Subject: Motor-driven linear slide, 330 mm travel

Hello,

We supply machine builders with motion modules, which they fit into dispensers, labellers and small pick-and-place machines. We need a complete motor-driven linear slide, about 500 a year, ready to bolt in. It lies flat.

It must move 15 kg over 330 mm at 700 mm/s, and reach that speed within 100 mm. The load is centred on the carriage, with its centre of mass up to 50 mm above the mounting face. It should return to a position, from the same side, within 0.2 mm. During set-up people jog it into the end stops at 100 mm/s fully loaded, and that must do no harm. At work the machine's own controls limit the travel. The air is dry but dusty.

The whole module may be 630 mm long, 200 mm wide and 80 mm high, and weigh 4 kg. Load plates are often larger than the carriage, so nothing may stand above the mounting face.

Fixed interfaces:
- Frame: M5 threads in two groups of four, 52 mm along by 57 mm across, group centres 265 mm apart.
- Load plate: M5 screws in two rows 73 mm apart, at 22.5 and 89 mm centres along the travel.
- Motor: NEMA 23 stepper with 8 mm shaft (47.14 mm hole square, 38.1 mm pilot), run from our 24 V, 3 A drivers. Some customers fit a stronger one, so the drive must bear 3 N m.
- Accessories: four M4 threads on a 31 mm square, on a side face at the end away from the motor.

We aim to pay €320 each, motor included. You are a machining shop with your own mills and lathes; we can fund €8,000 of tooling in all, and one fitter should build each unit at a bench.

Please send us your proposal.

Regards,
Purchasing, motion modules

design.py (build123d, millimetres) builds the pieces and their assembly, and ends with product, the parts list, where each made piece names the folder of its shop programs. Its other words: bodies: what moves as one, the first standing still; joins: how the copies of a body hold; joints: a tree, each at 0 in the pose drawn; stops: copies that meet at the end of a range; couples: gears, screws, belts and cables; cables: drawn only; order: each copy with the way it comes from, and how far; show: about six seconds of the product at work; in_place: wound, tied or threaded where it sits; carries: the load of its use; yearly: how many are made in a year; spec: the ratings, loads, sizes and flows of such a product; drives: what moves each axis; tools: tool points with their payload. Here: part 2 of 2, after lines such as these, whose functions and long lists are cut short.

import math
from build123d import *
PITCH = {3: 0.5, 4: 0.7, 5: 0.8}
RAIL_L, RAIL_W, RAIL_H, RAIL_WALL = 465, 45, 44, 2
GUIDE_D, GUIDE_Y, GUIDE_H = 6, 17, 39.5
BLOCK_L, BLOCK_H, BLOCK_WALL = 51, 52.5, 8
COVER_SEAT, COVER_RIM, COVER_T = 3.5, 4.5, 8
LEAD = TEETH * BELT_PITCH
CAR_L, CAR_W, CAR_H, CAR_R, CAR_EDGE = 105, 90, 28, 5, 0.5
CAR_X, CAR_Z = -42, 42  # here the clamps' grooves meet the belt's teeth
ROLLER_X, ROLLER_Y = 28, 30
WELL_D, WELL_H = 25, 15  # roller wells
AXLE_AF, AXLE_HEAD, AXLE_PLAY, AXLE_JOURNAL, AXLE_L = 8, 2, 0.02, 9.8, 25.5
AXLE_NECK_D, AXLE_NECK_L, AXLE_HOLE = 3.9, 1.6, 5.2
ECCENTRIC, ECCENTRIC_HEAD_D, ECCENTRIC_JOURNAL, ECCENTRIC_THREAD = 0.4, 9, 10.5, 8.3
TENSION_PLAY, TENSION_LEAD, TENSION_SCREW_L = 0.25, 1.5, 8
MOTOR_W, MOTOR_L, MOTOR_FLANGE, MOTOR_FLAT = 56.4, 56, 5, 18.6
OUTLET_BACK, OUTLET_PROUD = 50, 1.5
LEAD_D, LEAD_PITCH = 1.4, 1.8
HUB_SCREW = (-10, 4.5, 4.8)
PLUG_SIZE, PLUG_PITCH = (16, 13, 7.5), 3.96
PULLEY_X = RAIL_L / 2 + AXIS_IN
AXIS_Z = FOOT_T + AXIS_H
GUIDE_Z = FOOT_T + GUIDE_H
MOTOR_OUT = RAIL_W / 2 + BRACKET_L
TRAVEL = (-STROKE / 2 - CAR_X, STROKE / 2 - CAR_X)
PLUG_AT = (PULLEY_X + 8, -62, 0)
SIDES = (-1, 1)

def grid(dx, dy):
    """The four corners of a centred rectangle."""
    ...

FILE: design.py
def copies(piece, *numbers):
    """Names of the copies with these numbers."""
    return [f"{piece}-{n}" for n in numbers]


def every(piece, count):
    return copies(piece, *range(1, count + 1))


def made(folder, material, finish, **more):
    return {"folder": folder, "material": material, "finish": finish, **more}


def thread(d, start, end, male=False):
    return {"male": male, "d": d, "pitch": PITCH[d], "from": start, "to": end}


def put(names, way, travel):
    return {"put": names, "from": way, "travel": travel}


def pulley_group(name, shaft, n):
    """A pulley on its shaft, with spacers and bearings."""
    steps = [{"put": [shaft]}, put(copies("Parallel key", n), RIGHT, 15), put(copies("Pulley", n), BACK, 40)]
    for k, way in ((2 * n - 1, FRONT), (2 * n, BACK)):
        steps += [put(copies("Pulley spacer", k), way, 45), put(copies("Bearing inner ring", k) + copies("Bearing outer ring", k), way, 45)]
    return {"group": name, "steps": steps}


def tensioner_steps(n, way):
    """A loose belt end is lifted out of the channel and clamped in plain view; the clamp is then laid in the channel and slid into its bay."""
    name, screws = f"tensioner {n}", (2 * n - 1, 2 * n)
    return [{"group": name, "steps": [{"put": copies("Clamp plate", n)}, put(copies("Tension block", n), ABOVE, 15), put(copies("Clamp screw", *screws), ABOVE, 20)]},
            {"put": [f"@{name}"], "path": [[30 * way[0], 0, 0], [0, 0, 30]]},  # the belt's end comes with it
            put(copies("Stop plate", n), way, 15), put(copies("Stop plate screw", *screws), way, 20),
            put(copies("Tension screw", n), way, 15), put(copies("Lock screw", *screws), ABOVE, 20)]


def motor_lead(k, colour):
    """One of the four phase leads: out of the grommet, round under the motor, into the plug."""
    off = k - 1.5
    y = -MOTOR_OUT - OUTLET_BACK - off * LEAD_PITCH
    side = PULLEY_X + MOTOR_W / 2
    return {"d": LEAD_D, "finish": f"{colour} plastic", "through": [
        ["frame", [side + OUTLET_PROUD, y, AXIS_Z], RIGHT],
        ["frame", [side + 9 + off, y + 10, 30], [0, 0.6, -1]],
        ["frame", [side + 14 + off * LEAD_PITCH, y + 8, 10], [0, -1, -0.5]],
        ["frame", [side + 3, y, 9], [-1, 0.2, 0]],
        ["frame", [PULLEY_X - 14 - off * LEAD_PITCH, -MOTOR_OUT - 18, 9.5], [-0.3, 1, 0]],
        ["frame", [PLUG_AT[0] - off * PLUG_PITCH, PLUG_AT[1] - PLUG_SIZE[1] / 2, PLUG_SIZE[2] / 2], BACK]]}


RIGHT, LEFT, BACK, FRONT, ABOVE, BELOW = [1, 0, 0], [-1, 0, 0], [0, 1, 0], [0, -1, 0], [0, 0, 1], [0, 0, -1]
AXLE_STEEL = "alloy steel 42CrMo4"  # bar as sold, quenched and tempered
ALUMINIUM, STAINLESS, BLACK = "aluminium 6061-T6", "stainless steel 303", "#3d393f anodised aluminium"
MOTOR = "NEMA 23 stepper motor 57HB56, 1.8 deg, 3 A, 1.2 N m, 24 V"
COUPLING = "single-disc clamp coupling D32 L32, bores 8 and 10, 6 N m"
ROLLER = "grooved track roller bearing SG66 6x22x10"
HUB_THREAD = [thread(4, [HUB_SCREW[0], -0.5, HUB_SCREW[2]], [HUB_SCREW[0], -11, HUB_SCREW[2]])]
ROLLER_AXES = [(CAR_X + x + (ECCENTRIC if y > 0 else 0), y, GUIDE_Z) for x, y in grid(2 * ROLLER_X, 2 * ROLLER_Y)]
ON_CARRIAGE = {"Carriage": 1, "Roller axle": 2, "Eccentric axle": 2, "Lock nut": 2, "Roller spacer": 4, "Roller inner ring": 4, "Wiper": 4, "Wiper holder": 4,
               "Holder screw": 4, "Tension block": 2, "Clamp plate": 2, "Clamp screw": 4, "Stop plate": 2, "Stop plate screw": 4, "Tension screw": 2, "Lock screw": 4}
PAYLOAD_KG = 15

product = {
    "name": "Belt-driven linear slide",
    "yearly": 500,
    "pieces": {
        "Rail": made("rail", "aluminium 6063-T6", "#c9bba6 anodised aluminium", set=True),
        "Guide shaft": made("guide_shaft", "hardened shaft steel", "chrome"),
        "Foot plate": made("foot_plate", ALUMINIUM, BLACK),
        "End block": made("end_block", ALUMINIUM, BLACK),
        "End cover": made("end_cover", ALUMINIUM, BLACK),
        "Bearing cap": made("bearing_cap", ALUMINIUM, BLACK),
        "Bumper": made("bumper", "TPU", "#9be22d plastic"),
        "Drive shaft": made("drive_shaft", "steel C45", "steel"),
        "Idler shaft": made("idler_shaft", "steel C45", "steel"),
        "Pulley": made("pulley", ALUMINIUM, "aluminium"),
        "Pulley spacer": made("pulley_spacer", ALUMINIUM, "aluminium"),
        "Carriage": made("carriage", ALUMINIUM, BLACK, threads=[thread(5, [s * ROLLER_X, -ROLLER_Y, WELL_H], [s * ROLLER_X, -ROLLER_Y, CAR_H]) for s in SIDES]),
        "Roller axle": made("roller_axle", AXLE_STEEL, "zinc steel", threads=[thread(5, [0, 0, AXLE_JOURNAL + AXLE_NECK_L], [0, 0, AXLE_L], male=True)]),
        "Roller spacer": made("roller_spacer", STAINLESS, "stainless steel"),
        "Eccentric axle": made("eccentric_axle", AXLE_STEEL, "zinc steel", threads=[thread(5, [0, 0, AXLE_L - ECCENTRIC_THREAD], [0, 0, AXLE_L], male=True)]),
        "Stop plate": made("stop_plate", ALUMINIUM, BLACK),
        "Tension block": made("tension_block", ALUMINIUM, BLACK),
        "Clamp plate": made("clamp_plate", ALUMINIUM, "aluminium"),
        "Wiper": made("wiper", "felt", "white felt"),
        "Wiper holder": made("wiper_holder", "acetal (POM)", "black plastic"),
        "Motor bracket": made("motor_bracket", ALUMINIUM, BLACK),
        "Belt": {"bought": "timing belt HTD 3M, 15 wide, polyurethane with steel cords, open-ended, cut to 360 teeth", "material": "TPU", "finish": "black rubber", "grams": 46},
        "Bearing inner ring": {"bought": "BEARING 6001"},
        "Bearing outer ring": {"bought": "BEARING 6001", "finish": "blackened steel"},
        "Roller": {"bought": ROLLER, "material": "bearing steel 100Cr6", "finish": "steel", "grams": 17},
        "Roller inner ring": {"bought": ROLLER, "material": "bearing steel 100Cr6", "finish": "steel", "grams": 4},
        "Coupling output hub": {"bought": COUPLING, "material": ALUMINIUM, "finish": "#1f6fe0 anodised aluminium", "grams": 26, "threads": HUB_THREAD},
        "Coupling input hub": {"bought": COUPLING, "material": ALUMINIUM, "finish": "#1f6fe0 anodised aluminium", "grams": 27, "threads": HUB_THREAD},
        "Coupling disc": {"bought": COUPLING, "material": "stainless steel 304", "finish": "stainless steel", "grams": 8},
        "Motor front bell": {"bought": MOTOR, "material": "aluminium A380", "finish": "#3d393f paint", "grams": 55},
        "Motor stator": {"bought": MOTOR, "material": "mild steel S235", "finish": "#343135 paint", "grams": 385},
        "Motor rear bell": {"bought": MOTOR, "material": "aluminium A380", "finish": "#3d393f paint", "grams": 60},
        "Motor rotor": {"bought": MOTOR, "material": "steel C45", "finish": "steel", "grams": 180},
        "Motor bearing": {"bought": MOTOR, "material": "bearing steel 100Cr6", "finish": "steel", "grams": 7},
        "Motor tie": {"bought": MOTOR, "material": "mild steel S235", "finish": "zinc steel", "grams": 2},
        "Plug": {"bought": "keyed plug JST VHR-4N, 4 ways, 10 A", "material": "PA6", "finish": "white plastic", "grams": 2},  # PA66 with crimped contacts
        "Parallel key": {"bought": "parallel key DIN 6885 A 4x4x14", "material": "steel C45", "finish": "steel", "grams": 1.6},
        "Spring washer": {"bought": "spring washer DIN 127 B M4", "material": "stainless spring steel 301", "finish": "stainless steel", "grams": 0.2},
        "Slot nut": {"bought": "square nut DIN 557 M5", "material": "mild steel S235", "finish": "zinc steel", "grams": 1.4, "threads": [thread(5, [0, 0, 0], [0, 0, 4])]},
        "Lock screw": {"bought": "low-head socket screw DIN 7984 M4x10", "material": "stainless steel 304", "finish": "stainless steel", "grams": 1.6,
                       "threads": [thread(4, [0, 0, 0], [0, 0, -10], male=True)]},
        "Bracket screw": {"bought": "ISO4762 M4x12", "finish": "blackened steel"},
        **{name: {"bought": size, "finish": "stainless steel"} for name, size in {
            "Foot screw": "ISO4762 M5x10", "Upper block screw": "ISO4762 M4x16", "Lower block screw": "ISO4762 M4x55", "Cover screw": "ISO4762 M4x8",
            "Cap screw": "ISO10642 M4x10", "Lock nut": "ISO7040 M5", "Holder screw": "ISO4762 M3x12", "Clamp screw": "ISO10642 M3x14",
            "Stop plate screw": "ISO4762 M3x10", "Tension screw": f"ISO4026 M3x{TENSION_SCREW_L}", "Coupling screw": "ISO4762 M4x12", "Motor screw": "ISO4762 M4x12"}.items()},
    },
    "bodies": {
        "frame": ["Rail-1"],
        "carriage": [name for piece, count in ON_CARRIAGE.items() for name in every(piece, count)],
        "drive": ["Drive shaft-1", "Parallel key-1", "Pulley-1", "Motor rotor-1", "Coupling output hub-1", "Coupling input hub-1", "Coupling disc-1",
                  *[c for p in ("Pulley spacer", "Bearing inner ring", "Coupling screw") for c in copies(p, 1, 2)]],
        "idler": ["Idler shaft-1", "Parallel key-2", "Pulley-2", *[c for p in ("Pulley spacer", "Bearing inner ring") for c in copies(p, 3, 4)]],
        **{f"roller {n}": copies("Roller", n) for n in (1, 2, 3, 4)},
    },
    "joins": [
        *[[shaft, "Rail-1", "crimp"] for shaft in every("Guide shaft", 2)],  # the rail's lips are rolled shut on them
        *[[f"Bumper-{n}", f"End block-{(n + 1) // 2}", "press"] for n in (1, 2, 3, 4)],
        *[[ring, "Drive shaft-1", "press"] for ring in copies("Bearing inner ring", 1, 2)],
        *[[ring, "Idler shaft-1", "press"] for ring in copies("Bearing inner ring", 3, 4)],
        ["Coupling output hub-1", "Drive shaft-1", "clamp"],
        ["Coupling input hub-1", "Motor rotor-1", "clamp"],
    ],
    "joints": [
        {"name": "travel", "type": "slide", "on": "frame", "moves": "carriage", "at": [CAR_X, 0, GUIDE_Z], "axis": RIGHT, "range": TRAVEL},
        {"name": "drive pulley", "type": "hinge", "on": "frame", "moves": "drive", "at": [PULLEY_X, 0, AXIS_Z], "axis": BACK},
        {"name": "idler pulley", "type": "hinge", "on": "frame", "moves": "idler", "at": [-PULLEY_X, 0, AXIS_Z], "axis": BACK},
        *[{"name": f"roller {n}", "type": "hinge", "on": "carriage", "moves": f"roller {n}", "at": at, "axis": ABOVE} for n, at in enumerate(ROLLER_AXES, 1)],
    ],
    "stops": [{"joint": "travel", "at": TRAVEL[0], "between": ["Carriage-1", "Bumper-3"]},
              {"joint": "travel", "at": TRAVEL[1], "between": ["Carriage-1", "Bumper-1"]}],
    "couples": [
        {"follows": "drive pulley", "drive": "travel", "ratio": 360 / LEAD, "between": ["Pulley-1", "Clamp plate-1"], "belt": "Belt-1"},
        {"follows": "idler pulley", "drive": "drive pulley", "ratio": 1, "between": ["Pulley-2", "Pulley-1"], "belt": "Belt-1"},
        *[{"follows": f"roller {n}", "drive": "travel", "ratio": -math.copysign(math.degrees(1 / (ROLLER_Y - GUIDE_Y - GUIDE_D / 2)), y),
           "between": [f"Roller-{n}", f"Guide shaft-{1 + (y > 0)}"], "friction": True} for n, (x, y, z) in enumerate(ROLLER_AXES, 1)],
    ],
    # 1.2 N m holding and 0.8 N m running, on a pitch radius of 11.94 mm: 3 m/s2 with the full payload, lying.
    # Upright it lifts 5 kg at low speed only, and drops it without power.
    "drives": [{"joint": "travel", "by": ["Motor stator-1", "Motor rotor-1"], "rated": 65, "peak": 100, "speed": 700, "brake": False}],
    "tools": [{"on": "Carriage-1", "at": [CAR_X, 0, CAR_Z + CAR_H], "payload_kg": PAYLOAD_KG}],
    "carries": [{"on": ["Carriage-1"], "newtons": 10 * PAYLOAD_KG}],
    # Supply: 24 V, 6 A from the host machine's cabinet, which holds the fuse and the 3 A step driver; its stop button cuts that supply.
    # Motor: phase A on red and green, phase B on yellow and blue, 0.5 mm2 each, to the 10 A plug.
    # The slide has no brake, encoder, sensor or board of its own.
    "cables": [motor_lead(k, colour) for k, colour in enumerate(("red", "green", "yellow", "blue"))],
    "order": [
        {"put": ["Rail-1"]},
        put(["Guide shaft-1"], [0, -1, 0.3], 20), put(["Guide shaft-2"], [0, 1, 0.3], 20),  # laid under the open lips against an end gauge, and rolled in
        put(copies("Slot nut", 1, 2), LEFT, 100), put(copies("Slot nut", 3, 4), RIGHT, 120),
        put(every("Foot plate", 2), BELOW, 20), put(every("Foot screw", 4), BELOW, 25),
        {"group": "rolling carriage", "steps": [
            {"put": ["Carriage-1"]}, put(every("Roller spacer", 4), BELOW, 30),
            *[put(copies("Roller", n) + copies("Roller inner ring", n), BELOW, 25) for n in (1, 2, 3, 4)],
            put(every("Roller axle", 2) + every("Eccentric axle", 2), BELOW, 40), put(every("Lock nut", 2), ABOVE, 15),
            put(every("Wiper", 4), BELOW, 25), put(every("Wiper holder", 4), BELOW, 25), put(every("Holder screw", 4), BELOW, 30)]},
        put(["@rolling carriage"], LEFT, RAIL_L / 2 + CAR_L / 2),  # then the eccentrics are set and locked
        *[step for n, way in ((1, RIGHT), (2, LEFT)) for step in (
            put(copies("End block", n), way, 20),
            put(copies("Upper block screw", 2 * n - 1, 2 * n) + copies("Lower block screw", 2 * n - 1, 2 * n), way, 70))],
        put(copies("Bumper", 1, 2), LEFT, 15), put(copies("Bumper", 3, 4), RIGHT, 15),
        put(copies("Bearing cap", 1, 3), BACK, 15), put(copies("Cap screw", 1, 2, 3, 7, 8, 9), BACK, 20),
        pulley_group("drive spindle", "Drive shaft-1", 1), put(["@drive spindle"], FRONT, 50),
        pulley_group("idler spindle", "Idler shaft-1", 2), put(["@idler spindle"], FRONT, 50),
        put(["Bearing cap-2"], FRONT, 15), put(copies("Cap screw", 4, 5, 6), FRONT, 20),
        put(["Motor bracket-1"], FRONT, 40), put(every("Bracket screw", 4), FRONT, 70),
        {"put": ["Belt-1"], "in_place": "threaded"},  # in under one pulley, along the rail's trough, out under the other, and back over both
        *tensioner_steps(1, RIGHT), *tensioner_steps(2, LEFT),
        put(["End cover-1"], RIGHT, 15), put(copies("Cover screw", 1, 2, 3, 4), RIGHT, 20),
        put(["End cover-2"], LEFT, 15), put(copies("Cover screw", 5, 6, 7, 8), LEFT, 20),
        put(["Coupling output hub-1", "Coupling disc-1", "Coupling input hub-1"], FRONT, 50),
        put(["Motor front bell-1", "Motor stator-1", "Motor rear bell-1", "Motor rotor-1", *every("Motor bearing", 2), *every("Motor tie", 4)], FRONT, 30),
        # The coupling is clamped first, with the motor held home: its stiff disc centres the motor within the pilot's play, and the motor screws then fix it there
        put(every("Coupling screw", 2), ABOVE, 40),
        *[step for n in (1, 2, 3, 4) for step in (
            {"group": f"motor fixing {n}", "steps": [{"put": copies("Motor screw", n)}, put(copies("Spring washer", n), BACK, 20)]},
            put([f"@motor fixing {n}"], FRONT, 70))],
        put(["Plug-1"], RIGHT, 50),  # it comes crimped on the motor's leads
    ],
    "show": [{"move": {"travel": TRAVEL[1] - 5}, "seconds": 1.4}, {"move": {"travel": TRAVEL[0] + 5}, "seconds": 1.8},
             {"move": {"travel": 50}, "seconds": 1}, {"move": {"travel": 125}, "seconds": 0.8}, {"move": {"travel": 0}, "seconds": 1}],
    "spec": {"grams": 3500,
             "size": [RAIL_L + 2 * (BLOCK_L + COVER_T), CAR_W / 2 + MOTOR_OUT + MOTOR_L, CAR_Z + CAR_H], "volts": 24,
             "mates": [["Motor bracket-1", "NEMA 23"], ["End block-2", "holes 31"]],
             "loads": [{"joint": "drive pulley", "newton_metres": 3}]},
}
